We lease drawing machines to schools, libraries and card studios, and we look after them and pay for the repairs ourselves.
We need a desktop pen plotter for A3: a machine that holds an ordinary pen and draws on a sheet lying flat, from a computer file.

1. Volume is 1,500 a year. This is a middle-priced product.
2. The pen reaches every point of an A3 sheet, 297 x 420 mm. Paper and card are held flat anywhere on the bed without tape, and the user can see where the sheet goes.
3. It takes pens and pencils from 7 to 16 mm thick and up to 50 g, upright or leaning by up to 20 degrees for nibs.
4. The pen lifts 15 mm between strokes. It presses lightly and evenly, even where the sheet is not quite flat.
5. It travels at 380 mm/s and comes back to the same point within 0.1 mm.
6. It runs on our stock 12 V adapters with a 5.5 x 2.1 mm plug, draws no more than 12 W, and connects by USB.
7. Its place on the bench is 500 mm wide and 750 mm deep, under a shelf 400 mm up. Everything that moves stays within that. One person carries it, so 7 kg at most.
8. Pupils lean on things. It survives a hand pressing down with 100 N on the bed, or on whatever carries the pen across.
9. Our technician changes a worn drive or running part on site within 30 minutes, with hand tools and without taking the frame apart. Wearing parts are catalogue items or can be remade without tooling.
10. The maker is a sheet-metal shop with some light machining. It will not pay for moulds, and one fitter builds each machine with hand tools.

The designer's answer:

Three demands shape this machine: a 297 x 420 mm field, 380 mm/s, and a pupil's 100 N hand. The pen itself needs almost no force, so stiffness and moving mass matter more than power.

**What carries the pen across**

The cheapest layout is an arm that reaches over the sheet from one side. In 20 x 20 aluminium V-slot profile (second moment about 6,800 mm⁴), 100 N at the end of a 300 mm arm bends it 100 x 300³ / (3 x 69,000 x 6,800) = 1.9 mm. The same profile as a beam between two rails 442 mm apart bends 0.38 mm under 100 N at its middle, with 16 MPa. I take the beam.

The side rails are 20 x 40 profile, 560 long, standing on edge. With the whole hand over one rail, a 20 x 20 would sag 0.8 mm; the 20 x 40 sags 0.11 mm. Folded 2 mm stainless brackets join the rails to two 20 x 20 cross members, which suits a shop that cuts and bends sheet.

For guidance I compare ground steel rails with V-wheels that run in the profile's own slots. Ground rails would be extra parts on profiles that already have suitable grooves. So each truck gets two upper acetal wheels and one lower, 22 mm across, and the carriage gets three of 15.2 mm. The lower wheels sit on eccentrics of 0.8 mm throw to take out play. The tyres are turned from rod, so they can be remade without tooling.

**Where the motors go**

If one motor rides on the gantry, it adds 0.21 kg to a moving mass that I estimate at 1 kg, and its four wires must travel too. I leave both motors on the frame and use a CoreXY drive: two open GT2 belts, one above the other, each ending on the carriage. The price is twelve idlers and two belts of 1,960 mm. All idlers are catalogue parts on M5 screws.

A 20-tooth pulley moves the belt 40 mm a turn, so 380 mm/s along an axis is 570 rpm. Reaching that speed within 10 mm takes 0.38² / 0.02 = 7.2 m/s², or about 7 N. A NEMA 17 stepper of 0.22 N m gives 0.22 / 0.00637 = 34.5 N at the belt, and I count on half of that as lasting pull. The drivers are set to 0.85 A of the motor's 1.3 A, which leaves about 22.5 N at low speed. At 1.8 degrees and 16 microsteps, a step is 0.0125 mm.

I tension each belt to 14 N. That puts a standing 28 N across the motor shaft, and I don't want more at rest on a motor this small. The front idlers stand in slots, with 2.25 mm to tighten and 1.25 mm to slacken, and the belt gains or loses twice that. Each belt end turns through a slot in a carriage plate and is gripped over six teeth by a pair of jaws with two M2 screws. A belt can therefore be replaced, or reset by a tooth, without opening the frame.

**A flat bed and a floating pen**

Loose magnets hold the sheet anywhere if the bed is steel; on aluminium they would not. The bed is 325 x 558 x 2 mm and weighs 2.85 kg, nearly half the machine. The A3 border and its scales are engraved; a white filling isn't in the model yet. Supported only at its ends, it would sag about 1.2 mm under its own weight. An aluminium bar on two rubber feet therefore carries its middle. Then 100 N halfway between supports gives about 0.9 mm and 31 MPa with the full width working, and more at a free edge.

The pen block runs on a miniature 9 rail, because there is no room for wheels. A micro servo only pushes it up. At pen-down the horn drops 1.5 mm clear and the pen rests by weight: I estimate 0.9 N with a fineliner and 1.3 N with a 50 g pen. The slide can follow the paper 1 mm lower before its stop pin holds it. The servo's worst moment is at the top, where the sleeve touches 15 mm out along a horn edge standing at 43 degrees. With 1.5 N for weight and friction, that is 1.5 x 15 / cos 43° = 31 N mm, against 50 lasting and 150 peak.

The cradle is a V of 120 degrees with a thumbscrew opposite. It grips from 6.2 to 16 mm. Two screws clamp the tilt.

**Leads that follow the pen**

The servo and one home switch ride on the carriage. At the far corner their leads must span about 500 mm from the rear cross member. A drag chain adds mass and needs a shelf to lie on. I tie the leads to a sleeved spring-steel strip, 6 x 0.4 mm with 630 free, clamped upright at both ends. It arches over the machine and touches nothing. The tightest bend I expect is R65, which gives 190,000 x 0.2 / 65 = 585 MPa. The motor leads run under the bed through rubber-lined slots to the board at the rear.

**Building and mending**

The fitter builds the bed with its controller, then the rear corners and rails, rolls the complete gantry on, and closes the front. The frame has no dowels. With the screws snug, he runs the gantry to each end so that its trucks set the rails' gauge, and then tightens. He then slides the bed sideways on its slot nuts until the field's right edge lies 8 mm inside the pen's travel; the rest of the room, at the left, is for a leaning pen. The belts follow, and last he sets the home switches to trip 0.5 mm before the stops.

In service the truck axles come out from the outside. The carriage's lower wheel is set from behind with a key and a spanner.

**Against the brief**

- Volume: not shown; the hours for 1,500 a year have to be worked out. No part needs a mould, and only the belt jaws and the pen cradle need a simple extrusion die. Hand tools: open; bearings, standoffs and stop pin are pressed in, and the buyer must say whether a bench press is allowed. Price: not costed; the parts are still to be priced.
- A3 field: met, with the pen upright or leaning; travel is 327 x 429.7 mm. A 7 mm pen has 1.3 mm to spare at the front edge. At the full 20 degrees the tip, 47 mm below its pivot, stands 47 x tan 20° = 17 mm to the right. With the rails 20 mm closer together, which is enough for an upright pen, about 15 mm at the left edge would be out of reach. The extra width lies all to the field's left and leaves 5 mm to spare there.
- Sheet marked: open until the engraved border is filled white; lines 0.2 mm wide hardly show on a black bed. Sheet held: open until loose magnets are chosen and supplied; they are an accessory and not among these parts.
- Pens of 7 to 16 mm, 20 degrees of lean: met by the cradle's V and tilt slot. Pens of 50 g: met, at 31 N mm of the servo's lasting 50.
- Lift 15 mm: met; the stop slot allows 15.5. Even pressure: not shown; the weight is steady within the 1 mm of follow, but the rail's friction adds to it or takes from it and has to be measured.
- 380 mm/s: the pull is there at low speed; at 570 rpm on 12 V, and at 806 rpm on a diagonal, it is to be tested. Repeatability of 0.1 mm: to be tested.
- 12 V plug: met by a 5.5 x 2.1 inlet. USB: the controller provides it, through a type C socket at the board's rear edge; the link is to be tested. 12 W: to be tested.
- Space: met. Width is 474.5 mm over the screw heads. Depth is about 665 mm, from the thumbscrew on a 16 mm pen at the front stop to the strip bulging behind the frame at home. Height is about 325 mm, also the strip; the rest of the machine is far lower.
- Mass: met, 6.1 kg.
- 100 N: met on beam, rails and the middle of the bed, with 16, 6 and 31 MPa against yields of about 170 (profile) and 140 (bed). Met over the middle support's feet too: a hand at the bar's end puts 100 x 241.5 / 170 = 142 N on the nearer one. That is too much for a foot rated for 9 kg, or 88 N, so these are rated for 20 kg, or 196 N. At the bed's free edges, and on the carriage where it overhangs the beam: to be tested. On the raised pen slide: missed; 100 x 15 / cos 43° = 2,050 N mm overpowers a servo of 150 peak, so a guard on the carriage must take the hand.
- Repair without opening the frame: met. Wearing parts: met; they are bought, apart from the tyres, which are turned. The 30 minutes: to be tested.

The weak spots are the strip's fatigue life at 585 MPa, its height, and a frame whose squareness depends on the fitter. Before release, the strip's life has to be worked out from its temper, the carriage needs its guard against a hand on the pen slide, and the fitter needs a gauge for the diagonals.

design.py (build123d, millimetres) builds the pieces and their assembly, and ends with product, the parts list, where each made piece names the folder of its shop programs. Its other words: bodies: what moves as one, the first standing still; joins: how the copies of a body hold; joints: a tree, each at 0 in the pose drawn; stops: copies that meet at the end of a range; couples: gears, screws, belts and cables; followers: pushed along until they touch; cables: drawn only; order: each copy with the way it comes from, and how far; show: about six seconds of the product at work; yearly: how many are made in a year; spec: the ratings, loads, sizes and flows of such a product; drives: what moves each axis; tools: tool points with their payload. Part 1 of 3:

FILE: design.py
"""CoreXY pen plotter, A3. x runs along the gantry, +y toward the motors; x = y = 0 lies amid the side rails."""
import math

from build123d import *


# V-slot profile, 20 series
CELL = 20
SLOT_MOUTH, SLOT_THROAT, SLOT_WIDE, SLOT_FLOOR = 9.2, 6.2, 11, 4.8
SLOT_LIP, SLOT_SIDE, SLOT_DEEP = 1.8, 3.4, 6.5
CORE_D, PROFILE_R, PROFILE_WEB = 4.2, 1.5, 1.5
END_THREAD = 14

# Frame
FOOT_D, FOOT_H, FOOT_SEAT = 20, 6, 2.5
RAIL_X, RAIL_L, RAIL_GAP = 221, 560, 5
CROSS_L, CROSS_Y, CROSS_Z = 2 * RAIL_X + CELL, (RAIL_L - CELL) / 2, FOOT_H + CELL / 2
RAIL_Z = FOOT_H + CELL + RAIL_GAP + CELL
RAIL_TOP = RAIL_Z + CELL
SUPPORT, SUPPORT_FOOT_X = (313, 15, 10), 85  # the bar under the middle of the plate
SUPPORT_FOOT_H, SUPPORT_FOOT_SEAT, SUPPORT_SHIM = 15, 4.2, 1  # its feet keep the plate from sagging
M2_CLEAR, M3_CLEAR, M4_CLEAR, M5_CLEAR, AXLE_CLEAR = 2.4, 3.4, 4.5, 5.5, 5.2
SINK_D, SMALL_SINK_D = 5.6, 4  # ISO 7046 M3 and M2

# Base plate
BED_W, BED_L, BED_T, BED_X = 325, 558, 2, 14.5  # off the middle, as a leaning pen needs room at the left
BED_TOP = FOOT_H + CELL + BED_T
FIELD_W, FIELD_L, FIELD_REAR = 297, 420, 155
TICK_PITCH, TICK_L, MARK_W, MARK_DEEP = 10, 4, 0.2, 0.3
BED_SCREWS = [(side * x, y) for x, y in ((157.5, -CROSS_Y), (112.5, CROSS_Y)) for side in (-1, 1)]
SUPPORT_SCREWS = [(side * 152.5, 0) for side in (-1, 1)]
SUPPORT_FEET = [(side * SUPPORT_FOOT_X, 0) for side in (-1, 1)]
LEAD_SLOT_X, LEAD_SLOT_Y, LEAD_SLOT = 139.5, 251, (7, 14)
BOARD_SLOT_Y, BOARD_SLOT = 249, (13, 20)
SLOT_R, GROMMET_WALL = 1, 0.8
STANDOFF_D = 4.2  # self-clinching standoff M3

# Corner brackets: x inboard from the rail's middle, y from the rail's end, z from its top
SHEET_T, CORNER_R, BEND_NOTCH = 2, 2.5, 1
BRACKET_W, BRACKET_H = 40, RAIL_TOP - FOOT_H
CROSS_SCREWS = (-5, 25)
FRONT_FLANGE, REAR_FLANGE, REAR_FLANGE_W = 22, 46, 84
FRONT_TOP_SCREWS = (6, 16)
REAR_TOP_SCREWS = (6, 39)
GUSSET_ROOT, GUSSET_TIP = 11, 6.5
TAKE_UP, LET_OFF = 2.25, 1.25  # a front idler slides so far in its slot to tighten and to slacken its belt

# Belt drive, GT2
PITCH, TEETH, BELT_W = 2, 20, 6
PITCH_R = PITCH * TEETH / (2 * math.pi)
BELT_BACK, BELT_LAND, TOOTH_H, TOOTH_ROOT, TOOTH_TIP = 0.38, 0.25, 0.7, 1.2, 0.6
IDLER_L, IDLER_FLANGE_D, IDLER_FACE, IDLER_RACE_D, SHIM_T = 8.5, 15, 6.8, 7, 1
LEVEL_STEP = IDLER_L + SHIM_T
UPPER_Z = RAIL_TOP - SHIM_T - IDLER_L / 2
LOWER_Z = UPPER_Z - LEVEL_STEP
IDLER_X, FRONT_IDLER_Y = 199, 11 - RAIL_L / 2
PULLEY_D, PULLEY_HUB, PULLEY_FACE = 16, 7, 7
ANCHOR_X, ANCHOR_SLOT, ANCHOR_BAR, ANCHOR_CORNER = 12, (3, 7), 2, 0.5
ANCHOR_WALL = ANCHOR_X + ANCHOR_SLOT[0] / 2
ANCHOR_R, BELT_STUB = 1.5, 5.5  # each belt end turns into its slot over a rounded edge
JAW_L, JAW_H, JAW_T, JAW_TEETH, JAW_LEAD, JAW_PLAY = 11.8, 13.4, 3.7, 6, 1.4, 0.05  # a pair of toothed jaws grips it behind the slot
JAW_SCREWS, JAW_SQUEEZE = [(JAW_LEAD + 2.5 * PITCH, side * 4.2) for side in (-1, 1)], 0.07

# Stepper, NEMA 17
MOTOR_X, MOTOR_Y = 171, 258
MOTOR_W, MOTOR_CORNER, MOTOR_PITCH, MOTOR_PILOT = 42.3, 6, 31, 22
FRONT_CAP, STATOR_L, REAR_CAP = 11, 11, 8
MOTOR_L = FRONT_CAP + STATOR_L + REAR_CAP
SHAFT_D, SHAFT_L, SHAFT_FLAT = 5, 23, 2
ROTOR_D, BALL_TRACK_D = 26, 13
MOTOR_LIP, MOTOR_PLUG_L, MOTOR_PLUG_Z = 4, 5.5, 24.5

# Wheels and their axles
AXLE_D, AXLE_SPAN = 5, 22
WHEEL_W, WHEEL_TREAD, BEARING_W, BEARING_PRESS, RIB_H, SEAT_LEAD = 9, 6, 4, 0.08, 0.7, 0.3
TRUCK_WHEEL_D, TRUCK_BEARING_D = 22, 13
CARRIAGE_WHEEL_D, CARRIAGE_BEARING_D = 15.2, 10
WHEEL_SINK = (SLOT_MOUTH - WHEEL_TREAD) / 2
SPACER_D, SPACER_L, SPACER_BORE, SPACER_NOSE_D, SPACER_NOSE, SPACER_EDGE = 9, (AXLE_SPAN - WHEEL_W) / 2, 5.1, 6.5, 0.5, 0.3
THROW, ECCENTRIC_HOLE, PRELOAD = 0.8, 7.2, 0.05  # the eccentrics press the lower wheels into their slots

# Gantry
GANTRY_Y, BEAM_Z = 201, 84
BEAM_L = 2 * RAIL_X + AXLE_SPAN
TRUCK_T, TRUCK_WHEELBASE, TRUCK_HEAD_W, TRUCK_W, TRUCK_FOOT = 2.5, 46, 58, 41, 16
TRUCK_SHOULDER, TRUCK_WAIST, TRUCK_EAR, TRUCK_SPARE = 76, 63, 87, 14.5
TRUCK_AXLE = CELL + TRUCK_WHEEL_D / 2 - WHEEL_SINK
TAB_W, TAB_SCREW, TAB_END = 18, 7.5, 15.5
SHELF_W, SHELF_EDGE, BEAM_NOTCH = 57, 181.5, 22
SHELF_ROOT = RAIL_X - AXLE_SPAN / 2 - 2 * SHEET_T

# Carriage: x from its middle
CARRIAGE_X = -2.7
CARRIAGE_AXLE = CELL / 2 + CARRIAGE_WHEEL_D / 2 - WHEEL_SINK
CARRIAGE_WHEELBASE, CARRIAGE_W, CARRIAGE_EAR_R, CARRIAGE_WAIST, CARRIAGE_SKIRT, CARRIAGE_LOBE = 59, 45, 5, 87, 74, 7
TONGUE_W, TONGUE_FOOT = 2 * (ANCHOR_WALL + ANCHOR_BAR), 49.5
STOP_X, STOP_FOOT = 18, 70  # the rear plate's shoulders meet the idler shelves
NUT_W, NUT_T, NUT_ROOM, AXLE_WINDOW = 8, 2.7, 0.5, (6.2, 7, 2.6)  # the lower axle's square nut floats in the lift plate and can't turn
CARRIAGE_FRONT, CARRIAGE_BACK = GANTRY_Y - AXLE_SPAN / 2 - SHEET_T, GANTRY_Y + AXLE_SPAN / 2 + SHEET_T

# Pen lift
LIFT_T, LIFT_W, LIFT_TOP = 3, 44, 115.5
LIFT_FRONT = CARRIAGE_FRONT - LIFT_T
LIFT_SCREWS = [(side * x, z) for x, z in ((17.5, 85.5), (13.5, 78.5)) for side in (-1, 1)]
GUIDE_L, GUIDE_FOOT, GUIDE_W, GUIDE_H, GUIDE_HOLES, GUIDE_SEAT = 55, 47, 9, 6.5, (57, 77, 97), 3  # miniature rail 9
BLOCK_W, BLOCK_L, BLOCK_H, BLOCK_PITCH, BLOCK_Z = 20, 28.9, 10, (15, 10), 73.5
SLIDE_W, SLIDE_FOOT, SLIDE_SINK = 31, 59, 0.5
SLIDE_BACK = LIFT_FRONT - BLOCK_H
SLIDE_ROW, SLIDE_ROW_D, SLIDE_WINDOWS = (-13.3, 101, 4), 2, [(-5.8, 112), (-5.8, 63.5)]
SERVO_Z, SERVO_L, SERVO_W, SERVO_EARS, SERVO_PITCH, SERVO_EAR_T = 109, 22.8, 12.2, 32.3, 27.8, 2.5  # 9 g micro servo
SERVO_AXIS, SERVO_AHEAD, SERVO_BEHIND, SERVO_COLLAR = 5.3, 4.3, 18.4, 4
SERVO_SETBACK = 2  # spacers under its ears keep the horn's screw 1.5 clear of the slide
HORN_L, HORN_ROOT_R, HORN_TIP_R, HORN_FACE, HORN_T, HORN_HUB_R, HORN_SCREW = 16.5, 2.6, 1.6, 12.5, 1.5, 3.6, 1
PIN_X, PIN_Z, PIN_D, PIN_L = 12.8, 112, 6, 4
LIFT_STROKE, PEN_CLEAR = 15, 3.5
PEN_FLOAT = 1.5  # the horn drops so far clear of the slide, and the pen rests on the paper by its weight
STOP_PIN, STOP_PIN_D, STOP_PIN_L, STOP_PIN_PRESS, STOP_PIN_SHORT = (12, 88), 3, 16, 0.02, 0.8  # it stands in the lift plate and runs in a slot of the slide
STOP_SLOT_W, STOP_BELOW, STOP_ABOVE = 3.6, 1, 0.5  # the slot ends so far past pen-down and pen-up

# Pen cradle: from its pivot on the slide's face
PEN_D, PEN_L, PEN_AHEAD, PEN_TILT = 8, 103.5, 11, 20
PIVOT = (CARRIAGE_X + BLOCK_PITCH[0] / 2, SLIDE_BACK - LIFT_T, BLOCK_Z + BLOCK_PITCH[1] / 2)
CRADLE_LEFT, CRADLE_RIGHT, CRADLE_BELOW, CRADLE_ABOVE, VEE_ANGLE, VEE_LIP = 8, 8, 14.5, 35.5, 120, 4.8
CRADLE_SEAT, CRADLE_POCKET = 4.5, 6.2
CRADLE_RIB, RECESS_X, RECESS_R = 3, 2.5, 2.5
IDLER_RELIEF_X, IDLER_RELIEF_DEEP, IDLER_RELIEF_L = 5.5, 1.5, 5  # in its back, where the tilted cradle passes the right gantry idler
ARM_Z, ARM_H, ARM_SIDE, ARM_T, ARM_ROOT, ARM_REACH, ARM_NOSE_T, ARM_UNDERCUT = 12.5, 12, 8.5, 4.5, 3.5, 25, 5, 2
THUMB_D, THUMB_H, THUMB_EDGE, THUMB_NECK_D, THUMB_NECK = 13, 4, 0.4, 7, 3
THUMB_THREAD, THUMB_PITCH, THUMB_L, THUMB_POINT = 4, 0.7, 17, 0.5
THUMB_RELIEF_D, THUMB_RELIEF = 2.9, 1.6  # DIN 76 thread relief; the screw goes in to its neck, and so grips a pencil

# Home switches, 13 x 6 with lever
SWITCH_PITCH, SWITCH_HOLE, SWITCH_THREAD, SWITCH_TERMINAL, SWITCH_T = 6.5, 2, 1.6, 5.08, 5.8
LEVER_HINGE, LEVER_L, LEVER_T, LEVER_LIFT, LEVER_SWING = (-5.4, 5.3), 10.8, 0.3, 12.5, 10.5
SWITCH_PRESSED = 5.9  # from the line of its holes to the lever at the axis's stop; it switches at 6.4 and may be pressed to 5.8
X_SWITCH = (STOP_X - SWITCH_PRESSED, 77)  # on the back of the rear carriage plate
Y_SWITCH_X, Y_SWITCH_SCREW = 204, 240

# Controller: from the board's middle
BOARD_AT, BOARD_W, BOARD_L, BOARD_T, BOARD_R = (-27.5, 250), 62, 48, 1.6, 1
BOARD_HOLES = [(x, y) for x in (-27, 20.5) for y in (20, -12)]
BOARD_LIFT, COVER_LIFT, COVER_T, COVER_RIGHT, COVER_ROOM = 3, 6, 2, 24.5, 0.3
BOARD_TOP = BED_TOP + BOARD_LIFT + BOARD_T
JACK_Y, JACK_W, JACK_L, JACK_AXIS, JACK_PIN_X = -3.5, 9, 14.2, 6.5, 13.7 - BOARD_W / 2
BUTTON_AT, BUTTON_H = (-5.5, -5), 9.5
CANS, CAN_D = [(-17.8, -18.6), (19.4, -0.5)], 6.6
SOCKET_X, MOTOR_SOCKET_Y, HOME_SOCKET_Y, SOCKET_PITCH = 27.6, (3.2, 16.8), -9.2, 2.5
SERVO_HEADER, TERMINAL_AT, TERMINAL_PITCH, TERMINAL_W = (16, -19.9), (7.5, -19.9), 2.54, 6.6
USB_X, USB_W, USB_L, USB_H = -10, 8.94, 7.3, 3.2  # at the board's rear edge, under the cover

# Leads
WIRE_D, CORD_D, LEAD_BOW_X, LEAD_BOW_Z = 1.2, 3, {-1: -119, 1: 115}, 82
STRIP_W, STRIP_T, STRIP_SLEEVE = 6, 0.4, 0.3  # spring strip in a black sleeve; it carries the moving leads
STRIP_CLAMP, STRIP_SCREW, STRIP_CLAMP_Z = (20, 11), 6.5, 96  # it is clamped upright to the rear cross member and to the carriage
STRIP_FOOT_TOP, STRIP_HEAD_TOP, STRIP_BARE = 58, 115, {"foot": 20, "head": 13}
ARCH = [("frame", 297, 117, 35), ("frame", 358, 245, 0), ("carriage", 286, 322, -90), ("carriage", 206, 210, -180)]  # y, z and lean of its free 630; a low arch would not reach the front
TIE_W, TIE_T, TIE_HEAD = 2.5, 1, (5, 4.7, 3.6)

# What follows from these
FRONT_RUN = LIFT_FRONT - BELT_BACK
REAR_RUN = CARRIAGE_BACK + BELT_LAND + TOOTH_H
TOOTHED_IDLER = (IDLER_X - 2 * PITCH_R, FRONT_RUN - PITCH_R)
GANTRY_IDLER = (IDLER_X, REAR_RUN + PITCH_R)
WHEEL_NOSE = math.sqrt((TRUCK_WHEEL_D / 2) ** 2 - (TRUCK_AXLE - CELL - SHEET_T) ** 2) + TRUCK_WHEELBASE / 2
Y_RANGE = [GANTRY_Y + WHEEL_NOSE + REAR_FLANGE - RAIL_L / 2, GANTRY_Y - WHEEL_NOSE - FRONT_FLANGE + RAIL_L / 2]
X_RANGE = [side * (SHELF_EDGE - STOP_X) - CARRIAGE_X for side in (-1, 1)]  # 327, for the field of 297, homing at the right and a leaning pen at the left
PEN_DOWN, PEN_UP = -PEN_CLEAR - PEN_FLOAT, LIFT_STROKE - PEN_CLEAR
Z_RANGE = [-PEN_CLEAR - STOP_BELOW, PEN_UP + STOP_ABOVE]
Y_SWITCH = (Y_SWITCH_X, GANTRY_Y - Y_RANGE[0] + TRUCK_W / 2 + SWITCH_PRESSED)
VEE_SLOPE = math.tan(math.radians(90 - VEE_ANGLE / 2))
VEE_ROOT = PEN_AHEAD - PEN_D / 2 / math.sin(math.radians(VEE_ANGLE / 2))

UP, DOWN, LEFT, RIGHT, FRONT, BACK = (0, 0, 1), (0, 0, -1), (-1, 0, 0), (1, 0, 0), (0, -1, 0), (0, 1, 0)
SIDES = (-1, 1)
STANDING = (Align.CENTER, Align.CENTER, Align.MIN)
HANGING = (Align.CENTER, Align.CENTER, Align.MAX)


# ---------------------------------------------------------------- sketches and features that pieces share

def aim(at, way, across=None):
    """A place at that point whose z axis points that way, and whose x axis points across."""
    return Plane(origin=at, z_dir=way, x_dir=across or (BACK if way[0] else RIGHT)).location


def outline(*corners):
    """A face through (x, y) or (x, y, radius) corners."""
    with BuildSketch(mode=Mode.PRIVATE) as sketch:
        with BuildLine():
            Polyline(*[c[:2] for c in corners], close=True)
        make_face()
        for corner in corners:
            if len(corner) == 3:
                fillet(sketch.vertices().sort_by_distance(corner[:2])[0], corner[2])
    face = sketch.sketch.face()
    return face if face.normal_at().Z > 0 else -face


def both_sides(*right):
    """Corners of an outline that is symmetric about x = 0, from those of its right half."""
    return [*right, *[(-c[0], *c[1:]) for c in reversed(right)]]


def turned(*corners):
    """A solid of revolution about z through (r, z) corners."""
    with BuildPart(mode=Mode.PRIVATE) as body:
        with BuildSketch(Plane.XZ):
            add(outline(*corners))
        revolve(axis=Axis.Z)
    return body.part


def bend(x0, x1, t):
    """The 90 degree bend, inner radius t, between a web in front of y = 0 and a flange above z = 0."""
    with BuildPart(mode=Mode.PRIVATE) as corner:
        with BuildSketch(Plane.YZ.offset(x0)):
            with Locations((t, -t)):
                Circle(2 * t)
                Circle(t, mode=Mode.SUBTRACT)
                Rectangle(2 * t, 2 * t, align=(Align.MAX, Align.MIN), mode=Mode.INTERSECT)
        extrude(amount=x1 - x0)
    return corner.part


def holes(d, *centres):
    """Round holes in the sketch being drawn."""
    with Locations(*centres):
        Circle(d / 2, mode=Mode.SUBTRACT)


def slot_corners(x, y, turn):
    """One V-slot of the cell at x, y, anticlockwise; turn is the way that it opens."""
    half = [(0, SLOT_MOUTH), ((SLOT_MOUTH - SLOT_THROAT) / 2, SLOT_THROAT), (SLOT_LIP, SLOT_THROAT), (SLOT_LIP, SLOT_WIDE), (SLOT_SIDE, SLOT_WIDE), (SLOT_DEEP, SLOT_FLOOR)]
    points = [(CELL / 2 - deep, -w / 2) for deep, w in half] + [(CELL / 2 - deep, w / 2) for deep, w in reversed(half)]
    c, s = round(math.cos(math.radians(turn))), round(math.sin(math.radians(turn)))
    return [(x + u * c - v * s, y + u * s + v * c) for u, v in points]


def core_heights(cells):
    return [(k - (cells - 1) / 2) * CELL for k in range(cells)]


def profile_section(cells):
    """The V-slot section, 20 wide and one or two cells high."""
    cores, w, h = core_heights(cells), CELL / 2, cells * CELL / 2
    corners = [(w, -h, PROFILE_R), *[p for y in cores for p in slot_corners(0, y, 0)], (w, h, PROFILE_R), *slot_corners(0, cores[-1], 90),
               (-w, h, PROFILE_R), *[p for y in cores[::-1] for p in slot_corners(0, y, 180)], (-w, -h, PROFILE_R), *slot_corners(0, cores[0], 270)]
    with BuildSketch(mode=Mode.PRIVATE) as section:
        add(outline(*corners))
        holes(CORE_D, *[(0, y) for y in cores])
        if cells == 2:  # the hollow between the cores
            waist = (CELL - SLOT_WIDE) / 2 - PROFILE_WEB
            quarter = [(SLOT_FLOOR / 2, SLOT_DEEP), (SLOT_FLOOR / 2 + SLOT_DEEP - waist, waist), (w - SLOT_LIP, waist)]
            add(outline(*both_sides(*[(x, -y) for x, y in quarter], *quarter[::-1])), mode=Mode.SUBTRACT)
    return section.sketch


def profile_bar(cells, length, relief=0):
    """A length of profile along x. With relief, its ends are tapped M5 and their top edges chamfered."""
    with BuildPart() as bar:
        with BuildSketch(Plane.YZ):
            add(profile_section(cells))
        extrude(amount=length / 2, both=True)
        if relief:
            top = cells * CELL / 2
            with BuildSketch(Plane.XZ):  # clears the inside radius of the bracket's bend
                for end in SIDES:
                    add(outline((end * length / 2, top - relief), (end * length / 2, top), (end * (length / 2 - relief), top)))
            extrude(amount=CELL, both=True, mode=Mode.SUBTRACT)
            with Locations(*[Location((end * length / 2, 0, z), (0, end * 90, 0)) for end in SIDES for z in core_heights(cells)]):
                Cylinder(2.5, END_THREAD, align=HANGING, mode=Mode.SUBTRACT)
    return bar.part


# ---------------------------------------------------------------- frame

def make_side_rail():
    return profile_bar(2, RAIL_L, SHEET_T)


def make_cross_member():
    return profile_bar(1, CROSS_L)


def make_plate_support():
    with BuildPart() as bar:
        with BuildSketch():
            Rectangle(*SUPPORT[:2])
            holes(3, *SUPPORT_SCREWS)  # M3
            holes(4, *SUPPORT_FEET)  # M4
        extrude(amount=-SUPPORT[2])
    return bar.part


def make_gantry_beam():
    return profile_bar(1, BEAM_L, TRUCK_T)


def scale_lines():
    """The field's border, and the ticks of the two scales that start at its rear right corner."""
    x, y = FIELD_W / 2, FIELD_REAR
    corners = [(x, y), (-x, y), (-x, y - FIELD_L), (x, y - FIELD_L)]
    across = [((x - k, y), (x - k, y - TICK_L)) for k in range(TICK_PITCH, FIELD_W, TICK_PITCH)]
    along = [((x, y - k), (x - TICK_L, y - k)) for k in range(TICK_PITCH, FIELD_L, TICK_PITCH)]
    return list(zip(corners, corners[1:] + corners[:1])), across, along


BOARD_SCREWS = [(BOARD_AT[0] + x - BED_X, BOARD_AT[1] + y) for x, y in BOARD_HOLES]


def make_base_plate():
    with BuildPart() as plate:
        with BuildSketch():
            RectangleRounded(BED_W, BED_L, 1)
            holes(M4_CLEAR, *BED_SCREWS)
            holes(M3_CLEAR, *SUPPORT_SCREWS)
            holes(STANDOFF_D, *BOARD_SCREWS)
            with Locations(*[(side * LEAD_SLOT_X, LEAD_SLOT_Y) for side in SIDES]):
                RectangleRounded(*LEAD_SLOT, SLOT_R, mode=Mode.SUBTRACT)
            with Locations((0, BOARD_SLOT_Y)):
                RectangleRounded(*BOARD_SLOT, SLOT_R, mode=Mode.SUBTRACT)
        extrude(amount=BED_T)
        with BuildSketch(Plane.XY.offset(BED_T)):
            for (x0, y0), (x1, y1) in sum(scale_lines(), []):
                with Locations(((x0 + x1) / 2, (y0 + y1) / 2)):
                    Rectangle(abs(x1 - x0) + MARK_W, abs(y1 - y0) + MARK_W)
        extrude(amount=-MARK_DEEP, mode=Mode.SUBTRACT)
    return plate.part


BRACKET_OUT, BRACKET_IN = -CELL / 2, BRACKET_W - CELL / 2
BRACKET_WEB_HOLES = [(0, z - CELL) for z in core_heights(2)] + [(x, CROSS_Z - RAIL_TOP) for x in CROSS_SCREWS]
FRONT_IDLER_AT = (RAIL_X - IDLER_X, FRONT_IDLER_Y + RAIL_L / 2)
MOTOR_AT = (RAIL_X - MOTOR_X, RAIL_L / 2 - MOTOR_Y)
MOTOR_HOLES = [(x * MOTOR_PITCH / 2, y * MOTOR_PITCH / 2) for x in SIDES for y in SIDES]


def make_left_front_bracket():
    with BuildPart() as bracket:
        with BuildSketch(Plane.XZ):  # web
            add(outline((BRACKET_OUT, -SHEET_T), (BRACKET_OUT, -BRACKET_H, CORNER_R), (BRACKET_IN, -BRACKET_H, CORNER_R), (BRACKET_IN, -SHEET_T)))
            holes(M5_CLEAR, *BRACKET_WEB_HOLES)
        extrude(amount=SHEET_T)
        add(bend(BRACKET_OUT + BEND_NOTCH, BRACKET_IN - BEND_NOTCH, SHEET_T))
        with BuildSketch():  # flange
            add(outline((BRACKET_OUT, SHEET_T), (BRACKET_IN, SHEET_T), (BRACKET_IN, FRONT_FLANGE, CORNER_R), (BRACKET_OUT, FRONT_FLANGE, CORNER_R)))
            holes(M5_CLEAR, *[(0, y) for y in FRONT_TOP_SCREWS])
            with Locations((FRONT_IDLER_AT[0], FRONT_IDLER_AT[1] + (LET_OFF - TAKE_UP) / 2)):  # the idler slides toward the web to tension its belt
                SlotCenterToCenter(TAKE_UP + LET_OFF, AXLE_CLEAR, rotation=90, mode=Mode.SUBTRACT)
        extrude(amount=SHEET_T)
    return bracket.part


def mirrored(part):
    with BuildPart() as other:
        mirror(part, Plane.YZ)
    return other.part


def make_right_front_bracket():
    return mirrored(make_left_front_bracket())


def make_right_motor_bracket():
    tip = BRACKET_OUT + REAR_FLANGE_W
    with BuildPart() as bracket:
        with BuildSketch(Plane.XZ):  # web with its gusset
            add(outline((BRACKET_OUT, -SHEET_T), (BRACKET_OUT, -BRACKET_H, CORNER_R), (BRACKET_IN, -BRACKET_H, CORNER_R),
                        (BRACKET_IN, -GUSSET_ROOT, 4), (tip, -GUSSET_TIP, 2), (tip, -SHEET_T)))
            holes(M5_CLEAR, *BRACKET_WEB_HOLES)
        extrude(amount=SHEET_T)
        add(bend(BRACKET_OUT + BEND_NOTCH, tip - BEND_NOTCH, SHEET_T))
        with BuildSketch():  # flange
            add(outline((BRACKET_OUT, SHEET_T), (tip, SHEET_T), (tip, REAR_FLANGE, CORNER_R), (BRACKET_OUT, REAR_FLANGE, CORNER_R)))
            holes(M5_CLEAR, *[(0, y) for y in REAR_TOP_SCREWS])
            holes(AXLE_CLEAR, *[(RAIL_X - IDLER_X, MOTOR_AT[1] + side * 2 * PITCH_R) for side in SIDES])
            with Locations(MOTOR_AT):  # NEMA 17 face
                holes(MOTOR_PILOT + 0.4, (0, 0))
                holes(M3_CLEAR, *MOTOR_HOLES)
        extrude(amount=SHEET_T)
    return bracket.part


def make_left_motor_bracket():
    return mirrored(make_right_motor_bracket())


SWITCH_PLATE_HOLES = [(Y_SWITCH[0] - RAIL_X + side * SWITCH_PITCH / 2, Y_SWITCH[1] - Y_SWITCH_SCREW) for side in SIDES]


def make_switch_plate():
    left, front = SWITCH_PLATE_HOLES[0][0] - 4, SWITCH_PLATE_HOLES[0][1] - 4
    with BuildPart() as plate:
        with BuildSketch():
            add(outline((left, front, 2), (8, front, 2), (8, 16, 2), (-8, 16, 2), (-8, front + 8, 2), (left, front + 8, 2)))
            holes(M4_CLEAR, (0, 0), (0, CELL / 2))
            holes(SWITCH_THREAD, *SWITCH_PLATE_HOLES)  # M1.6
        extrude(amount=SHEET_T)
    return plate.part


# ---------------------------------------------------------------- gantry trucks; their sketches count heights from the floor

BEAM_TOP = BEAM_Z + CELL / 2
UPPER_AXLES = [(side * TRUCK_WHEELBASE / 2, RAIL_Z + TRUCK_AXLE) for side in SIDES]
TRUCK_LOWER_AXLE = RAIL_Z - TRUCK_AXLE + PRELOAD
TRUCK_SKIRT = [(TRUCK_W / 2, TRUCK_FOOT, 5), (TRUCK_W / 2, TRUCK_WAIST, 12), (TRUCK_HEAD_W / 2, TRUCK_SHOULDER, 6)]


def truck_holes():
    holes(AXLE_CLEAR, *UPPER_AXLES, *[(side * TRUCK_SPARE, TRUCK_LOWER_AXLE) for side in SIDES])
    holes(ECCENTRIC_HOLE, (0, TRUCK_LOWER_AXLE))


def make_outer_truck_plate():
    ear, root, slit = BEAM_TOP + 1, BEAM_TOP - TRUCK_T, TAB_W / 2 + TRUCK_T
    with BuildPart() as plate:
        with BuildSketch(Plane.XZ):  # web; the slits beside the tab are as wide as the sheet is thick
            with Locations((0, -BEAM_TOP)):
                add(outline(*both_sides(*TRUCK_SKIRT, (TRUCK_HEAD_W / 2, ear, 4), (slit, ear), (slit, root - 2, 1), (TAB_W / 2, root - 2, 1), (TAB_W / 2, root))))
                truck_holes()
                holes(M5_CLEAR, (0, BEAM_Z))
        extrude(amount=TRUCK_T)
        add(bend(-TAB_W / 2, TAB_W / 2, TRUCK_T))
        with BuildSketch():  # tab over the beam
            add(outline(*both_sides((TAB_W / 2, TRUCK_T), (TAB_W / 2, TAB_END, 8))))
            holes(M5_CLEAR, (0, TAB_SCREW))
        extrude(amount=TRUCK_T)
    return plate.part


def make_inner_truck_plate():
    with BuildPart() as plate:
        with BuildSketch():
            with Locations((0, -RAIL_Z)):
                add(outline(*both_sides(*TRUCK_SKIRT, (TRUCK_HEAD_W / 2, TRUCK_EAR, 3), (BEAM_NOTCH / 2, TRUCK_EAR, 2), (BEAM_NOTCH / 2, BEAM_Z - BEAM_NOTCH / 2, 1))))
                truck_holes()
        extrude(amount=SHEET_T)
    return plate.part


SHELF_TOP = RAIL_TOP + SHEET_T
SHELF_AXLES = [(x, SHELF_TOP - z) for x, z in UPPER_AXLES]
SHELF_IDLERS = [(y - GANTRY_Y, SHELF_ROOT - x) for x, y in (TOOTHED_IDLER, GANTRY_IDLER)]


def make_left_idler_shelf():
    """Drawn ears down. A piece of its own beside the inner plate, as ears and shelf overlap in the flat"""
    out, notch, ear = SHELF_W / 2, BEAM_NOTCH / 2, SHELF_TOP - TRUCK_EAR
    with BuildPart() as shelf:
        with BuildSketch(Plane.XZ):  # ears
            for side in SIDES:
                add(outline((side * notch, -SHEET_T), (side * notch, ear, 2), (side * out, ear, 3), (side * out, -SHEET_T)))
            holes(AXLE_CLEAR, *SHELF_AXLES)
        extrude(amount=SHEET_T)
        add([bend(-out, -notch, SHEET_T), bend(notch, out, SHEET_T)])
        with BuildSketch():  # shelf
            add(outline(*both_sides((notch, SHEET_T + 2, 1), (notch, SHEET_T), (out, SHEET_T), (out, SHELF_ROOT - SHELF_EDGE, CORNER_R))))
            holes(AXLE_CLEAR, *SHELF_IDLERS)
        extrude(amount=SHEET_T)
    return shelf.part


def make_right_idler_shelf():
    return mirrored(make_left_idler_shelf())


def tyre(d, bearing_d):
    """A wheel for the V-slot, with a seat for a bearing on each side of a rib."""
    seat, rib = (bearing_d - BEARING_PRESS) / 2, WHEEL_W / 2 - BEARING_W
    half = [(bearing_d / 2 - RIB_H, rib), (seat, rib), (seat, WHEEL_W / 2 - SEAT_LEAD), (seat + SEAT_LEAD, WHEEL_W / 2),
            (d / 2 - (WHEEL_W - WHEEL_TREAD) / 2, WHEEL_W / 2), (d / 2, WHEEL_TREAD / 2)]
    with BuildPart() as wheel:
        add(turned(*half, *[(r, -z) for r, z in reversed(half)]))
    return wheel.part


def make_truck_tyre():
    return tyre(TRUCK_WHEEL_D, TRUCK_BEARING_D)


def make_carriage_tyre():
    return tyre(CARRIAGE_WHEEL_D, CARRIAGE_BEARING_D)


def make_wheel_spacer():
    """The nose bears on the bearing's inner ring only."""
    r, shoulder = SPACER_D / 2, SPACER_L - SPACER_NOSE
    with BuildPart() as spacer:
        add(turned((SPACER_BORE / 2, SPACER_EDGE), (SPACER_BORE / 2 + SPACER_EDGE, 0), (r, 0), (r, shoulder - SPACER_EDGE), (r - SPACER_EDGE, shoulder),
                   (SPACER_NOSE_D / 2, shoulder), (SPACER_NOSE_D / 2, SPACER_L), (SPACER_BORE / 2, SPACER_L)))
    return spacer.part


# ---------------------------------------------------------------- carriage and pen lift; their sketches count heights from the floor

CARRIAGE_AXLES = [(side * CARRIAGE_WHEELBASE / 2, BEAM_Z + CARRIAGE_AXLE) for side in SIDES]
LOWER_AXLE = (0, BEAM_Z - CARRIAGE_AXLE + PRELOAD)
X_SWITCH_HOLES = [(X_SWITCH[0], X_SWITCH[1] + side * SWITCH_PITCH / 2) for side in SIDES]
SERVO_HOLES = [(side * SERVO_PITCH / 2, SERVO_Z) for side in SIDES]
BLOCK_HOLES = [(x * BLOCK_PITCH[0] / 2, BLOCK_Z + z * BLOCK_PITCH[1] / 2) for x in SIDES for z in SIDES]
STRIP_HOLES = [(side * STRIP_SCREW, STRIP_CLAMP_Z) for side in SIDES]
FRONT_ANCHORS, REAR_ANCHORS = [(-1, LOWER_Z), (1, UPPER_Z)], [(1, LOWER_Z), (-1, UPPER_Z)]  # side and height of the slots that the belts take
NUT_AT = (THROW / 2, LOWER_AXLE[1])
ON_BEAM = (0, -BEAM_Z)


def carriage_yoke(*foot):
    """The upper part of a carriage plate with its two ears, over the corners of its foot from left to right."""
    (x, z), r = CARRIAGE_AXLES[1], CARRIAGE_EAR_R
    ear = [(CARRIAGE_W / 2, CARRIAGE_WAIST, 12), (x + r * math.sqrt(2), z), (x, z)]
    with BuildSketch(mode=Mode.PRIVATE) as yoke:
        add(outline(*foot, *both_sides(*ear)))
        with Locations((0, z)):
            Rectangle(3 * x, r * math.sqrt(2), mode=Mode.SUBTRACT)
            Rectangle(2 * x, r, align=(Align.CENTER, Align.MAX))
        with Locations(*CARRIAGE_AXLES):
            Circle(r)
        holes(AXLE_CLEAR, *CARRIAGE_AXLES)
    return yoke.sketch


def anchor_slots():
    with Locations(*[(side * ANCHOR_X, z) for side in SIDES for z in (LOWER_Z, UPPER_Z)]):
        RectangleRounded(*ANCHOR_SLOT, ANCHOR_CORNER, mode=Mode.SUBTRACT)


def anchor_rounds(anchors):
    """For each slot that a belt takes, the line along its outer wall between the centres of its corners."""
    return [[(side * (ANCHOR_WALL - ANCHOR_CORNER), z - BEAM_Z + end * (ANCHOR_SLOT[1] / 2 - ANCHOR_CORNER)) for end in SIDES] for side, z in anchors]


def anchor_rounding():
    """What a corner-rounding cutter sweeps under z = 0, along y between the centres of a slot's corners."""
    reach, length = ANCHOR_CORNER + ANCHOR_R, ANCHOR_SLOT[1] - 2 * ANCHOR_CORNER
    with BuildSketch(mode=Mode.PRIVATE) as flank:
        Rectangle(reach, ANCHOR_R, align=(Align.MIN, Align.MAX))
        holes(2 * ANCHOR_R, (reach, -ANCHOR_R))
    with BuildPart(mode=Mode.PRIVATE) as swept:
        with BuildSketch(Plane.XZ):
            add(flank.sketch)
            mirror(about=Plane.YZ)
        extrude(amount=length / 2, both=True)
        for end in SIDES:
            with BuildSketch(Plane.XZ.offset(end * length / 2)):
                add(flank.sketch)
            revolve(axis=Axis((0, -end * length / 2, 0), (0, 0, -end)), revolution_arc=180)
    return swept.part


def round_anchors(anchors, level, way):
    """Rounds those walls' edges on the face at that level, which looks that way."""
    cutter = anchor_rounding()
    with Locations(*[aim((a[0], (a[1] + b[1]) / 2, level), way) for a, b in anchor_rounds(anchors)]):
        add(cutter, mode=Mode.SUBTRACT)


def make_front_carriage_plate():
    foot = [(CARRIAGE_W / 2, CARRIAGE_SKIRT, 1.5), (CARRIAGE_LOBE, CARRIAGE_SKIRT, 1), (CARRIAGE_LOBE, LOWER_AXLE[1] - CARRIAGE_LOBE, 5)]
    with BuildPart() as plate:
        with BuildSketch():
            with Locations(ON_BEAM):
                add(carriage_yoke(*[(-x, *rest) for x, *rest in foot], *foot[::-1]))
                with Locations(NUT_AT):  # the lower axle floats here, as its eccentric sets it
                    RectangleRounded(*AXLE_WINDOW, mode=Mode.SUBTRACT)
                holes(M3_CLEAR, (0, GUIDE_HOLES[1]), STOP_PIN)  # room for the stop pin and the tips of the guide's screws
                with Locations((0, CARRIAGE_AXLES[0][1])):
                    SlotCenterPoint((0, 0), (0, GUIDE_HOLES[2] - CARRIAGE_AXLES[0][1]), M4_CLEAR, mode=Mode.SUBTRACT)
        extrude(amount=SHEET_T)
        with Locations(*[aim((x, z - BEAM_Z, 0), DOWN) for x, z in LIFT_SCREWS]):
            CounterSinkHole(M3_CLEAR / 2, SINK_D / 2, counter_sink_angle=90)
    return plate.part


def make_rear_carriage_plate():
    w, t = CARRIAGE_W / 2, TONGUE_W / 2
    foot = [(w, CARRIAGE_SKIRT, 1.5), (STOP_X, CARRIAGE_SKIRT), (STOP_X, STOP_FOOT, 1), (t, STOP_FOOT), (t, TONGUE_FOOT, 3)]
    with BuildPart() as plate:
        with BuildSketch():
            with Locations(ON_BEAM):
                add(carriage_yoke(*[(-x, *rest) for x, *rest in foot], *foot[::-1]))
                anchor_slots()
                holes(ECCENTRIC_HOLE, LOWER_AXLE)
                holes(SWITCH_THREAD, *X_SWITCH_HOLES)  # M1.6
                holes(3, *STRIP_HOLES)  # M3
        extrude(amount=SHEET_T)
        round_anchors(REAR_ANCHORS, 0, DOWN)
    return plate.part


def make_lift_plate():
    w, t, notch = LIFT_W / 2, TONGUE_W / 2, SERVO_L / 2 + 0.2
    with BuildPart() as plate:
        with BuildSketch():
            with Locations(ON_BEAM):
                add(outline(*both_sides((t, TONGUE_FOOT, 3), (t, CARRIAGE_SKIRT), (w, CARRIAGE_SKIRT, 2), (w, LIFT_TOP, 3), (notch, LIFT_TOP, 1.5), (notch, SERVO_Z - SERVO_W / 2 - 0.3))))
                anchor_slots()
                with Locations(NUT_AT):
                    RectangleRounded(NUT_W + THROW + NUT_ROOM, NUT_W + 2 * THROW + NUT_ROOM, NUT_ROOM, mode=Mode.SUBTRACT)
                holes(STOP_PIN_D - STOP_PIN_PRESS, STOP_PIN)
                holes(3, *LIFT_SCREWS, *[(0, z) for z in GUIDE_HOLES])  # M3
                holes(2, *SERVO_HOLES)  # M2
        extrude(amount=LIFT_T)
        round_anchors(FRONT_ANCHORS, LIFT_T, UP)
    return plate.part


def jaw_section():
    """x = 0 is the end that bears on the carriage plate; the grooves for the GT2 teeth open toward +y."""
    root, tip = TOOTH_ROOT / 2 + JAW_PLAY, TOOTH_TIP / 2 + JAW_PLAY
    with BuildSketch(mode=Mode.PRIVATE) as section:
        Rectangle(JAW_L, JAW_T, align=(Align.MIN, Align.MAX))
        with Locations(*[(JAW_LEAD + k * PITCH, 0) for k in range(JAW_TEETH)]):
            add(outline(*both_sides((tip, -TOOTH_H), (root, 0))), mode=Mode.SUBTRACT)
    return section.sketch


def toothed_jaw(hole):
    with BuildPart() as jaw:
        extrude(jaw_section(), amount=JAW_H / 2, both=True)
        with BuildSketch(Plane.XZ):
            with Locations(*JAW_SCREWS):
                Circle(hole / 2)
        extrude(amount=JAW_T, mode=Mode.SUBTRACT)
    return jaw.part


def make_inner_belt_jaw():
    return toothed_jaw(2)  # M2


def make_outer_belt_jaw():
    blank = toothed_jaw(M2_CLEAR)
    with BuildPart() as jaw:
        add(blank)
        with Locations(*[aim((x, -JAW_T, z), FRONT) for x, z in JAW_SCREWS]):  # sunk heads pass the idler shelves
            CounterSinkHole(M2_CLEAR / 2, SMALL_SINK_D / 2, counter_sink_angle=90)
    return jaw.part


def make_strip_clamp():
    with BuildPart() as clamp:
        with BuildSketch():
            RectangleRounded(*STRIP_CLAMP, 2)
            holes(M3_CLEAR, *both_sides((STRIP_SCREW, 0)))
        extrude(amount=SHEET_T)
    return clamp.part


SLIDE_ROW_HOLES = [(SLIDE_ROW[0], SLIDE_ROW[1] + k * SLIDE_ROW[2]) for k in (-1, 0, 1)]


def make_pen_slide():
    with BuildPart() as slide:
        with BuildSketch():
            with Locations(ON_BEAM):
                add(outline(*both_sides((SLIDE_W / 2, SLIDE_FOOT, 3), (SLIDE_W / 2, LIFT_TOP, 2))))
                holes(M3_CLEAR, *BLOCK_HOLES)
                holes(SLIDE_ROW_D, *SLIDE_ROW_HOLES)
                holes(3, (PIN_X, PIN_Z))  # M3
                with Locations((STOP_PIN[0], STOP_PIN[1] - sum(Z_RANGE) / 2)):
                    SlotOverall(Z_RANGE[1] - Z_RANGE[0] + STOP_PIN_D, STOP_SLOT_W, rotation=90, mode=Mode.SUBTRACT)
                with Locations(*SLIDE_WINDOWS):  # for an elastic band; 3 high
                    RectangleRounded(3, 3, 0.3, mode=Mode.SUBTRACT)
        extrude(amount=LIFT_T)
        with Locations(*[(x, z - BEAM_Z, LIFT_T) for x, z in BLOCK_HOLES[:2]]):
            CounterSinkHole(M3_CLEAR / 2, SINK_D / 2 + SLIDE_SINK, counter_sink_angle=90)
    return slide.part

def cradle_section():
    """The V that takes pens to 16 mm, and the hook that carries the thumbscrew."""
    vee = lambda x: -VEE_ROOT - abs(x) * VEE_SLOPE
    hook, nose = -ARM_SIDE - ARM_T, -ARM_REACH - ARM_NOSE_T
    return outline((-CRADLE_LEFT, 0), (CRADLE_RIGHT, 0), (CRADLE_RIGHT, -CRADLE_SEAT), (VEE_LIP + 1, vee(VEE_LIP)), (VEE_LIP, vee(VEE_LIP)), (0, vee(0)), (-VEE_LIP, vee(VEE_LIP)),
                   (-ARM_SIDE, vee(VEE_LIP), 1), (-ARM_SIDE, -ARM_REACH, 1), (ARM_H / 2, -ARM_REACH), (ARM_H / 2, nose), (hook, nose, 3),
                   (hook, -ARM_ROOT, 1.5), (-CRADLE_LEFT, -ARM_ROOT))


def tilt_arc():
    """The path of the lower screw in the cradle as the pen is tilted."""
    return Edge.make_circle(BLOCK_PITCH[1], start_angle=270 - PEN_TILT, end_angle=270)


def make_pen_cradle():
    reach = ARM_REACH + ARM_NOSE_T
    with BuildPart() as cradle:
        with BuildSketch(Plane.XY.offset(-CRADLE_BELOW)):
            add(cradle_section())
        extrude(amount=CRADLE_BELOW + CRADLE_ABOVE)
        with BuildSketch(Plane.XZ.offset(ARM_ROOT)):  # the hook's side stays only as a band
            with Locations((-CRADLE_LEFT, ARM_Z)):
                Rectangle(CELL, 3 * CRADLE_ABOVE, align=(Align.MAX, Align.CENTER))
                Rectangle(CELL, ARM_H, align=(Align.MAX, Align.CENTER), mode=Mode.SUBTRACT)
        extrude(amount=reach, mode=Mode.SUBTRACT)
        with BuildSketch(Plane.XZ.offset(ARM_REACH - ARM_UNDERCUT)):  # and so does its nose, which ends round
            with Locations((0, ARM_Z)):
                Rectangle(2 * CELL, 3 * CRADLE_ABOVE)
                Rectangle(CELL, ARM_H, align=(Align.MAX, Align.CENTER), mode=Mode.SUBTRACT)
                Circle(ARM_H / 2, mode=Mode.SUBTRACT)
        extrude(amount=reach, mode=Mode.SUBTRACT)
        with BuildSketch(Plane.XZ.offset(ARM_REACH)):
            with Locations((0, ARM_Z)):
                Circle(THUMB_THREAD / 2)  # M4
        extrude(amount=ARM_NOSE_T, mode=Mode.SUBTRACT)
        for start, d in ((0, M3_CLEAR), (CRADLE_SEAT, CRADLE_POCKET)):  # pivot and tilt slot, with pockets for the heads
            with BuildSketch(Plane.XZ.offset(start)):
                Circle(d / 2)
                SlotArc(tilt_arc(), d)
            extrude(amount=PEN_AHEAD, mode=Mode.SUBTRACT)
        with BuildSketch(Plane.YZ.offset(RECESS_X)):  # the V's right flank stays only as a rib at each end
            with Locations((-CRADLE_SEAT, (CRADLE_ABOVE - CRADLE_BELOW) / 2)):
                RectangleRounded(PEN_AHEAD, CRADLE_BELOW + CRADLE_ABOVE - 2 * CRADLE_RIB, RECESS_R, align=(Align.MAX, Align.CENTER))
        extrude(amount=CRADLE_RIGHT, mode=Mode.SUBTRACT)
        with BuildSketch(Plane.YZ.offset(IDLER_RELIEF_X)):  # relief for the idler's flange
            with Locations((RECESS_R - IDLER_RELIEF_DEEP, -CRADLE_BELOW)):
                SlotCenterToCenter(2 * IDLER_RELIEF_L, 2 * RECESS_R, rotation=90)
        extrude(amount=CRADLE_RIGHT, mode=Mode.SUBTRACT)
    return cradle.part


def make_thumbscrew():
    r, relief, neck, head, top = THUMB_THREAD / 2, THUMB_RELIEF_D / 2, THUMB_NECK_D / 2, THUMB_D / 2, THUMB_NECK + THUMB_H
    with BuildPart() as screw:  # the head's rim is knurled
        add(turned((0, -THUMB_L), (r - THUMB_POINT, -THUMB_L), (r, THUMB_POINT - THUMB_L), (r, -THUMB_RELIEF), (relief, -THUMB_RELIEF), (relief, 0), (neck, 0), (neck, THUMB_NECK),
                   (head - THUMB_EDGE, THUMB_NECK), (head, THUMB_NECK + THUMB_EDGE), (head, top - THUMB_EDGE), (head - THUMB_EDGE, top), (0, top)))
    return screw.part


# ---------------------------------------------------------------- controller

def make_controller_board():
    with BuildPart() as board:
        with BuildSketch():
            RectangleRounded(BOARD_W, BOARD_L, BOARD_R)
            holes(3.2, *BOARD_HOLES)
            for x, y, turn in ((0, 0, 90), (-6, 0, 90), (-3, -4.7, 0)):  # for the power jack's three blades
                with Locations((JACK_PIN_X + x, JACK_Y + y)):
                    SlotOverall(3, 1, rotation=turn, mode=Mode.SUBTRACT)
        extrude(amount=BOARD_T)
    return board.part


def make_board_cover():
    with BuildPart() as cover:
        with BuildSketch():
            add(outline((-BOARD_W / 2, -BOARD_L / 2, 2), (COVER_RIGHT, -BOARD_L / 2, 2), (COVER_RIGHT, BOARD_L / 2, 2), (-BOARD_W / 2, BOARD_L / 2, 2)))
            holes(M3_CLEAR, *BOARD_HOLES)
            holes(M4_CLEAR, BUTTON_AT)
            with Locations((-BOARD_W / 2, JACK_Y)):  # jack, terminal and capacitors stand in notches
                RectangleRounded(2 * (JACK_L + COVER_ROOM), JACK_W + 2 * COVER_ROOM, COVER_ROOM, mode=Mode.SUBTRACT)
            with Locations((TERMINAL_AT[0], -BOARD_L / 2)):
                RectangleRounded(TERMINAL_W + 2 * COVER_ROOM, 2 * (TERMINAL_AT[1] + BOARD_L / 2 + COVER_ROOM) + TERMINAL_W, COVER_ROOM, mode=Mode.SUBTRACT)
            for (x, y), edge in zip(CANS, ((CANS[0][0], -BOARD_L / 2), (COVER_RIGHT, CANS[1][1]))):
                SlotCenterPoint(edge, (x, y), CAN_D + 2 * COVER_ROOM, mode=Mode.SUBTRACT)
        extrude(amount=COVER_T)
    return cover.part


# ---------------------------------------------------------------- bought: fasteners

def socket_screw(corners, key, top, deep):
    with BuildPart() as screw:
        add(turned(*corners))
        with BuildSketch(Plane.XY.offset(top)):
            RegularPolygon(key / 2, 6, major_radius=False)
        extrude(amount=-deep, mode=Mode.SUBTRACT)
    return screw.part


def shank(d, length):
    return [(0, -length), (0.38 * d, -length), (d / 2, 0.12 * d - length)]


def make_button_screw(d, length):  # ISO 7380
    r, h = 0.95 * d, 0.55 * d
    with BuildPart() as screw:
        with BuildSketch(Plane.XZ):
            with BuildLine():
                Polyline((0.42 * d, h), (0, h), *shank(d, length), (d / 2, 0), (r, 0), (r, 0.15 * h))
                RadiusArc((r, 0.15 * h), (0.42 * d, h), -1.1 * d)
            make_face()
        revolve(axis=Axis.Z)
        with BuildSketch(Plane.XY.offset(h)):
            RegularPolygon({3: 2, 4: 2.5, 5: 3}[d] / 2, 6, major_radius=False)
        extrude(amount=-0.6 * h, mode=Mode.SUBTRACT)
    return screw.part


def make_cap_screw(d, length, head_d, head_h, key):  # ISO 4762, DIN 7984
    r = head_d / 2
    return socket_screw([*shank(d, length), (d / 2, 0), (r, 0), (r, 0.9 * head_h), (r - 0.1 * head_h, head_h), (0, head_h)], key, head_h, 0.6 * head_h)


def make_countersunk_screw(d, length, head_d):  # ISO 7046
    with BuildPart() as screw:
        add(turned(*shank(d, length), (d / 2, (d - head_d) / 2), (head_d / 2, 0), (0, 0)))
        with PolarLocations(0, 2, angular_range=180):
            Box(head_d / 2, d / 5, head_d / 5, align=HANGING, mode=Mode.SUBTRACT)
    return screw.part


def make_lock_nut():  # ISO 7040 M5
    with BuildPart() as nut:
        with BuildSketch():
            RegularPolygon(4, 6, major_radius=False)
        extrude(amount=6.2)
        add(turned((2.5, 0), (4, 0), (4.7, 0.5), (4.7, 4.2), (4, 4.7), (3.75, 4.7), (3.75, 5.6), (3.2, 6.2), (2.5, 6.2)), mode=Mode.INTERSECT)
    return nut.part


def make_square_nut():  # DIN 562 M5
    with BuildPart() as nut:
        with BuildSketch():
            RectangleRounded(NUT_W, NUT_W, 0.4)
            Circle(AXLE_D / 2, mode=Mode.SUBTRACT)
        extrude(amount=NUT_T)
    return nut.part


def make_dowel(d, length):  # ISO 2338
    with BuildPart() as dowel:
        Cylinder(d / 2, length, align=STANDING)
        chamfer(dowel.edges().filter_by(GeomType.CIRCLE), d / 10)
    return dowel.part


def make_ring(bore, d, length):
    with BuildPart() as ring:
        Cylinder(d / 2, length, align=STANDING)
        Hole(bore / 2)
    return ring.part


NUT_UNDER, NUT_NECK = 3.3, 1


def make_slot_nut(d):
    """Sliding nut for the 20 series slot: z = 0 is the profile's face, the slot runs along x."""
    with BuildPart() as nut:
        with BuildSketch(Plane.YZ):
            add(outline(*both_sides((3.3, -SLOT_LIP - NUT_UNDER), (5, -SLOT_LIP - 1.4), (5, -SLOT_LIP), (2.95, -SLOT_LIP), (2.95, NUT_NECK - SLOT_LIP))))
        extrude(amount=4.75, both=True)
        Hole(d / 2)
    return nut.part


def make_eccentric_spacer():
    """Its bore is the z axis; hexagon and boss stand THROW toward -x."""
    with BuildPart() as spacer:
        with BuildSketch():
            with Locations((-THROW, 0)):
                RegularPolygon(5, 6, major_radius=False)
        extrude(amount=SPACER_L - SPACER_NOSE)
        with Locations((-THROW, 0, 0)):
            Cylinder(ECCENTRIC_HOLE / 2 - 0.1, 1.8, align=HANGING)
        Cylinder(SPACER_NOSE_D / 2, SPACER_L, align=STANDING)
        Hole(SPACER_BORE / 2)
    return spacer.part


def make_foot(height, seat):
    with BuildPart() as foot:
        add(turned((2.15, 0), (FOOT_D / 2, 0), (FOOT_D / 2 - height / 10, -height, 1.5), (4.5, -height), (4.5, -seat), (2.15, -seat)))
    return foot.part


def make_grommet(w, length):
    """Lines a slot in a 2 mm sheet that lies on z = 0"""
    with BuildPart() as grommet:
        for z, t, lip in ((-GROMMET_WALL, GROMMET_WALL, GROMMET_WALL), (0, BED_T, 0), (BED_T, GROMMET_WALL, GROMMET_WALL)):
            with BuildSketch(Plane.XY.offset(z)):
                RectangleRounded(w + 2 * lip, length + 2 * lip, SLOT_R + lip)
                RectangleRounded(w - 2 * GROMMET_WALL, length - 2 * GROMMET_WALL, SLOT_R / 2, mode=Mode.SUBTRACT)
            extrude(amount=t)
    return grommet.part


SLEEVED = (STRIP_W + 2 * STRIP_SLEEVE, STRIP_T + 2 * STRIP_SLEEVE)


def make_strip_end(length, bare):
    """An end of the cable support strip, standing on z = 0; it is bare where it is clamped. What bends between the two ends is among the cables"""
    with BuildPart() as strip:
        Box(STRIP_W, STRIP_T, bare, align=STANDING)
        with BuildSketch(Plane.XY.offset(bare)):
            RectangleRounded(*SLEEVED, STRIP_SLEEVE)
        extrude(amount=length - bare)
    return strip.part


def make_cable_tie():
    """Drawn closed round the strip, with a layer of wires on each side."""
    w, t = SLEEVED[0], SLEEVED[1] + 2 * WIRE_D
    with BuildPart() as tie:
        with BuildSketch():
            RectangleRounded(w + 2 * TIE_T, t + 2 * TIE_T, TIE_T + 0.5)
            RectangleRounded(w, t, 0.5, mode=Mode.SUBTRACT)
        extrude(amount=TIE_W / 2, both=True)
        with Locations((-w / 2 - TIE_T / 2, 0)):
            Box(TIE_HEAD[2], TIE_HEAD[0], TIE_HEAD[1], align=(Align.MAX, Align.CENTER, Align.CENTER))
    return tie.part


# ---------------------------------------------------------------- bought: drive

def make_motor_caps():
    """z = 0 is the NEMA 17 face; the shaft points down and the leads leave toward +x."""
    rear = FRONT_CAP + STATOR_L
    with BuildPart() as caps:
        for z, length in ((0, FRONT_CAP), (rear, REAR_CAP)):
            with BuildSketch(Plane.XY.offset(z)) as square:
                Rectangle(MOTOR_W, MOTOR_W)
                chamfer(square.vertices(), MOTOR_CORNER)
            extrude(amount=length)
        Cylinder(MOTOR_PILOT / 2, 2, align=HANGING)
        with Locations((MOTOR_W / 2, 0, MOTOR_L)):  # lip over the connector
            Box(2 * MOTOR_LIP, 24, 3, align=HANGING)
        with BuildSketch(Plane.XY.offset(MOTOR_L)):  # pockets for the tie screws
            with Locations(*[(x * 1.25, y * 1.25) for x, y in MOTOR_HOLES]):
                RectangleRounded(15, 15, 3)
        extrude(amount=-3, mode=Mode.SUBTRACT)
        add(turned((0, -2), (3.2, -2), (3.2, 0), (8, 0), (8, 5), (11, 5), (11, FRONT_CAP - 4), (18.5, FRONT_CAP - 4), (18.5, rear + 3), (8, rear + 3), (8, MOTOR_L - 1),
                   (3.2, MOTOR_L - 1), (3.2, MOTOR_L), (0, MOTOR_L)), mode=Mode.SUBTRACT)  # room for coils and bearings
        with Locations(*MOTOR_HOLES):
            Cylinder(1.5, MOTOR_L, align=STANDING, mode=Mode.SUBTRACT)
    return caps.part


def make_motor_stator():
    with BuildPart() as stator:
        with BuildSketch(Plane.XY.offset(FRONT_CAP)) as lamination:
            Rectangle(MOTOR_W, MOTOR_W)
            chamfer(lamination.vertices(), MOTOR_CORNER)
            Circle(18.5, mode=Mode.SUBTRACT)
            with PolarLocations(16, 8):  # poles
                Rectangle(7, 4)
            with PolarLocations(13.2, 8):
                Rectangle(2, 8)
            Circle(ROTOR_D / 2 + 0.15, mode=Mode.SUBTRACT)
            holes(3, *MOTOR_HOLES)
        extrude(amount=STATOR_L)
    return stator.part


def make_motor_coils():
    with BuildPart() as coils:
        with Locations((0, 0, FRONT_CAP + STATOR_L / 2)):
            with PolarLocations(16, 8):
                Box(3.4, 9.5, STATOR_L + 5)
                Box(3.4, 4, STATOR_L, mode=Mode.SUBTRACT)
    return coils.part


def motor_rings(bore, d):
    """A ring in each of the motor's two bearings"""
    ring = make_ring(bore, d, 5)
    with BuildPart() as rings:
        with Locations((0, 0, 0), (0, 0, MOTOR_L - 6)):
            add(ring)
    return rings.part


def make_motor_bearings():
    return motor_rings(BALL_TRACK_D + 0.06, 16)


def make_motor_ball_cages():
    return motor_rings(SHAFT_D + 0.06, BALL_TRACK_D)


def make_motor_rotor():
    with BuildPart() as rotor:
        with Locations((0, 0, -SHAFT_L)):
            Cylinder(SHAFT_D / 2, SHAFT_L + MOTOR_L - 1.5, align=STANDING)
        chamfer(rotor.edges().sort_by(Axis.Z)[0], 0.4)
        with Locations((SHAFT_FLAT, 0, -SHAFT_L)):
            Box(SHAFT_D, SHAFT_D, SHAFT_L - 4, align=(Align.MIN, Align.CENTER, Align.MIN), mode=Mode.SUBTRACT)
        with Locations((0, 0, FRONT_CAP)):
            Cylinder(ROTOR_D / 2, STATOR_L, align=STANDING)
        with Locations((0, 0, 5.1)):
            Cylinder(3.5, MOTOR_L - 11.2, align=STANDING)
    return rotor.part


def make_motor_tie_screws():
    with BuildPart() as screws:
        with Locations(*[(x, y, MOTOR_L - 3) for x, y in MOTOR_HOLES]):
            add(make_cap_screw(3, 20, 4.8, 1.5, 2))
    return screws.part


def make_motor_connector():
    with BuildPart() as plug:
        with Locations((MOTOR_W / 2, 0, MOTOR_PLUG_Z)):
            Box(MOTOR_PLUG_L, 13, 4.5, align=(Align.MIN, Align.CENTER, Align.CENTER))
    return plug.part


def tooth_gaps(z, width, phase):
    """Cuts the twenty GT2 grooves of a pulley or idler."""
    with BuildSketch(Plane.XY.offset(z), mode=Mode.PRIVATE) as gaps:
        with PolarLocations(PITCH_R - BELT_LAND, TEETH, start_angle=phase):
            add(outline((0.2, -0.75), (0.2, 0.75), (-TOOTH_H - 0.05, 0.36), (-TOOTH_H - 0.05, -0.36)))
    extrude(gaps.sketch, amount=width / 2, both=True, mode=Mode.SUBTRACT)


SET_SCREW_Z = -PULLEY_FACE / 2 - 1 - PULLEY_HUB / 2


def make_pulley():
    """z = 0 is the middle of the teeth; the hub lies below."""
    face, r = PULLEY_FACE / 2, PITCH_R - BELT_LAND
    with BuildPart() as pulley:
        add(turned((SHAFT_D / 2, -face - 1 - PULLEY_HUB), (PULLEY_D / 2, -face - 1 - PULLEY_HUB), (PULLEY_D / 2, -face), (r, -face), (r, face), (PULLEY_D / 2, face),
                   (PULLEY_D / 2, face + 1), (SHAFT_D / 2, face + 1)))
        tooth_gaps(0, PULLEY_FACE, 0)
        with Locations(*[Location((0, 0, SET_SCREW_Z), turn) for turn in ((0, 90, 0), (-90, 0, 0))]):
            Cylinder(1.5, PULLEY_D, align=STANDING, mode=Mode.SUBTRACT)
    return pulley.part


def make_set_screw():  # ISO 4026 M3x5
    return socket_screw([*shank(3, 5), (1.5, 0), (0, 0)], 1.5, 0, 2)


def make_idler_wheel(toothed=False):
    face, r, side = IDLER_FACE / 2, PITCH_R - (BELT_LAND if toothed else BELT_BACK), IDLER_L / 2 - 0.05
    half = [(r, face), (IDLER_FLANGE_D / 2, face), (IDLER_FLANGE_D / 2, side), (IDLER_RACE_D / 2 + 0.05, side)]
    with BuildPart() as wheel:
        add(turned(*half, *[(x, -z) for x, z in reversed(half)]))
        if toothed:
            tooth_gaps(0, IDLER_FACE, 0)
    return wheel.part


def make_idler_race():
    with BuildPart() as race:
        Cylinder(IDLER_RACE_D / 2, IDLER_L)
        Hole(AXLE_D / 2 + 0.02)
    return race.part
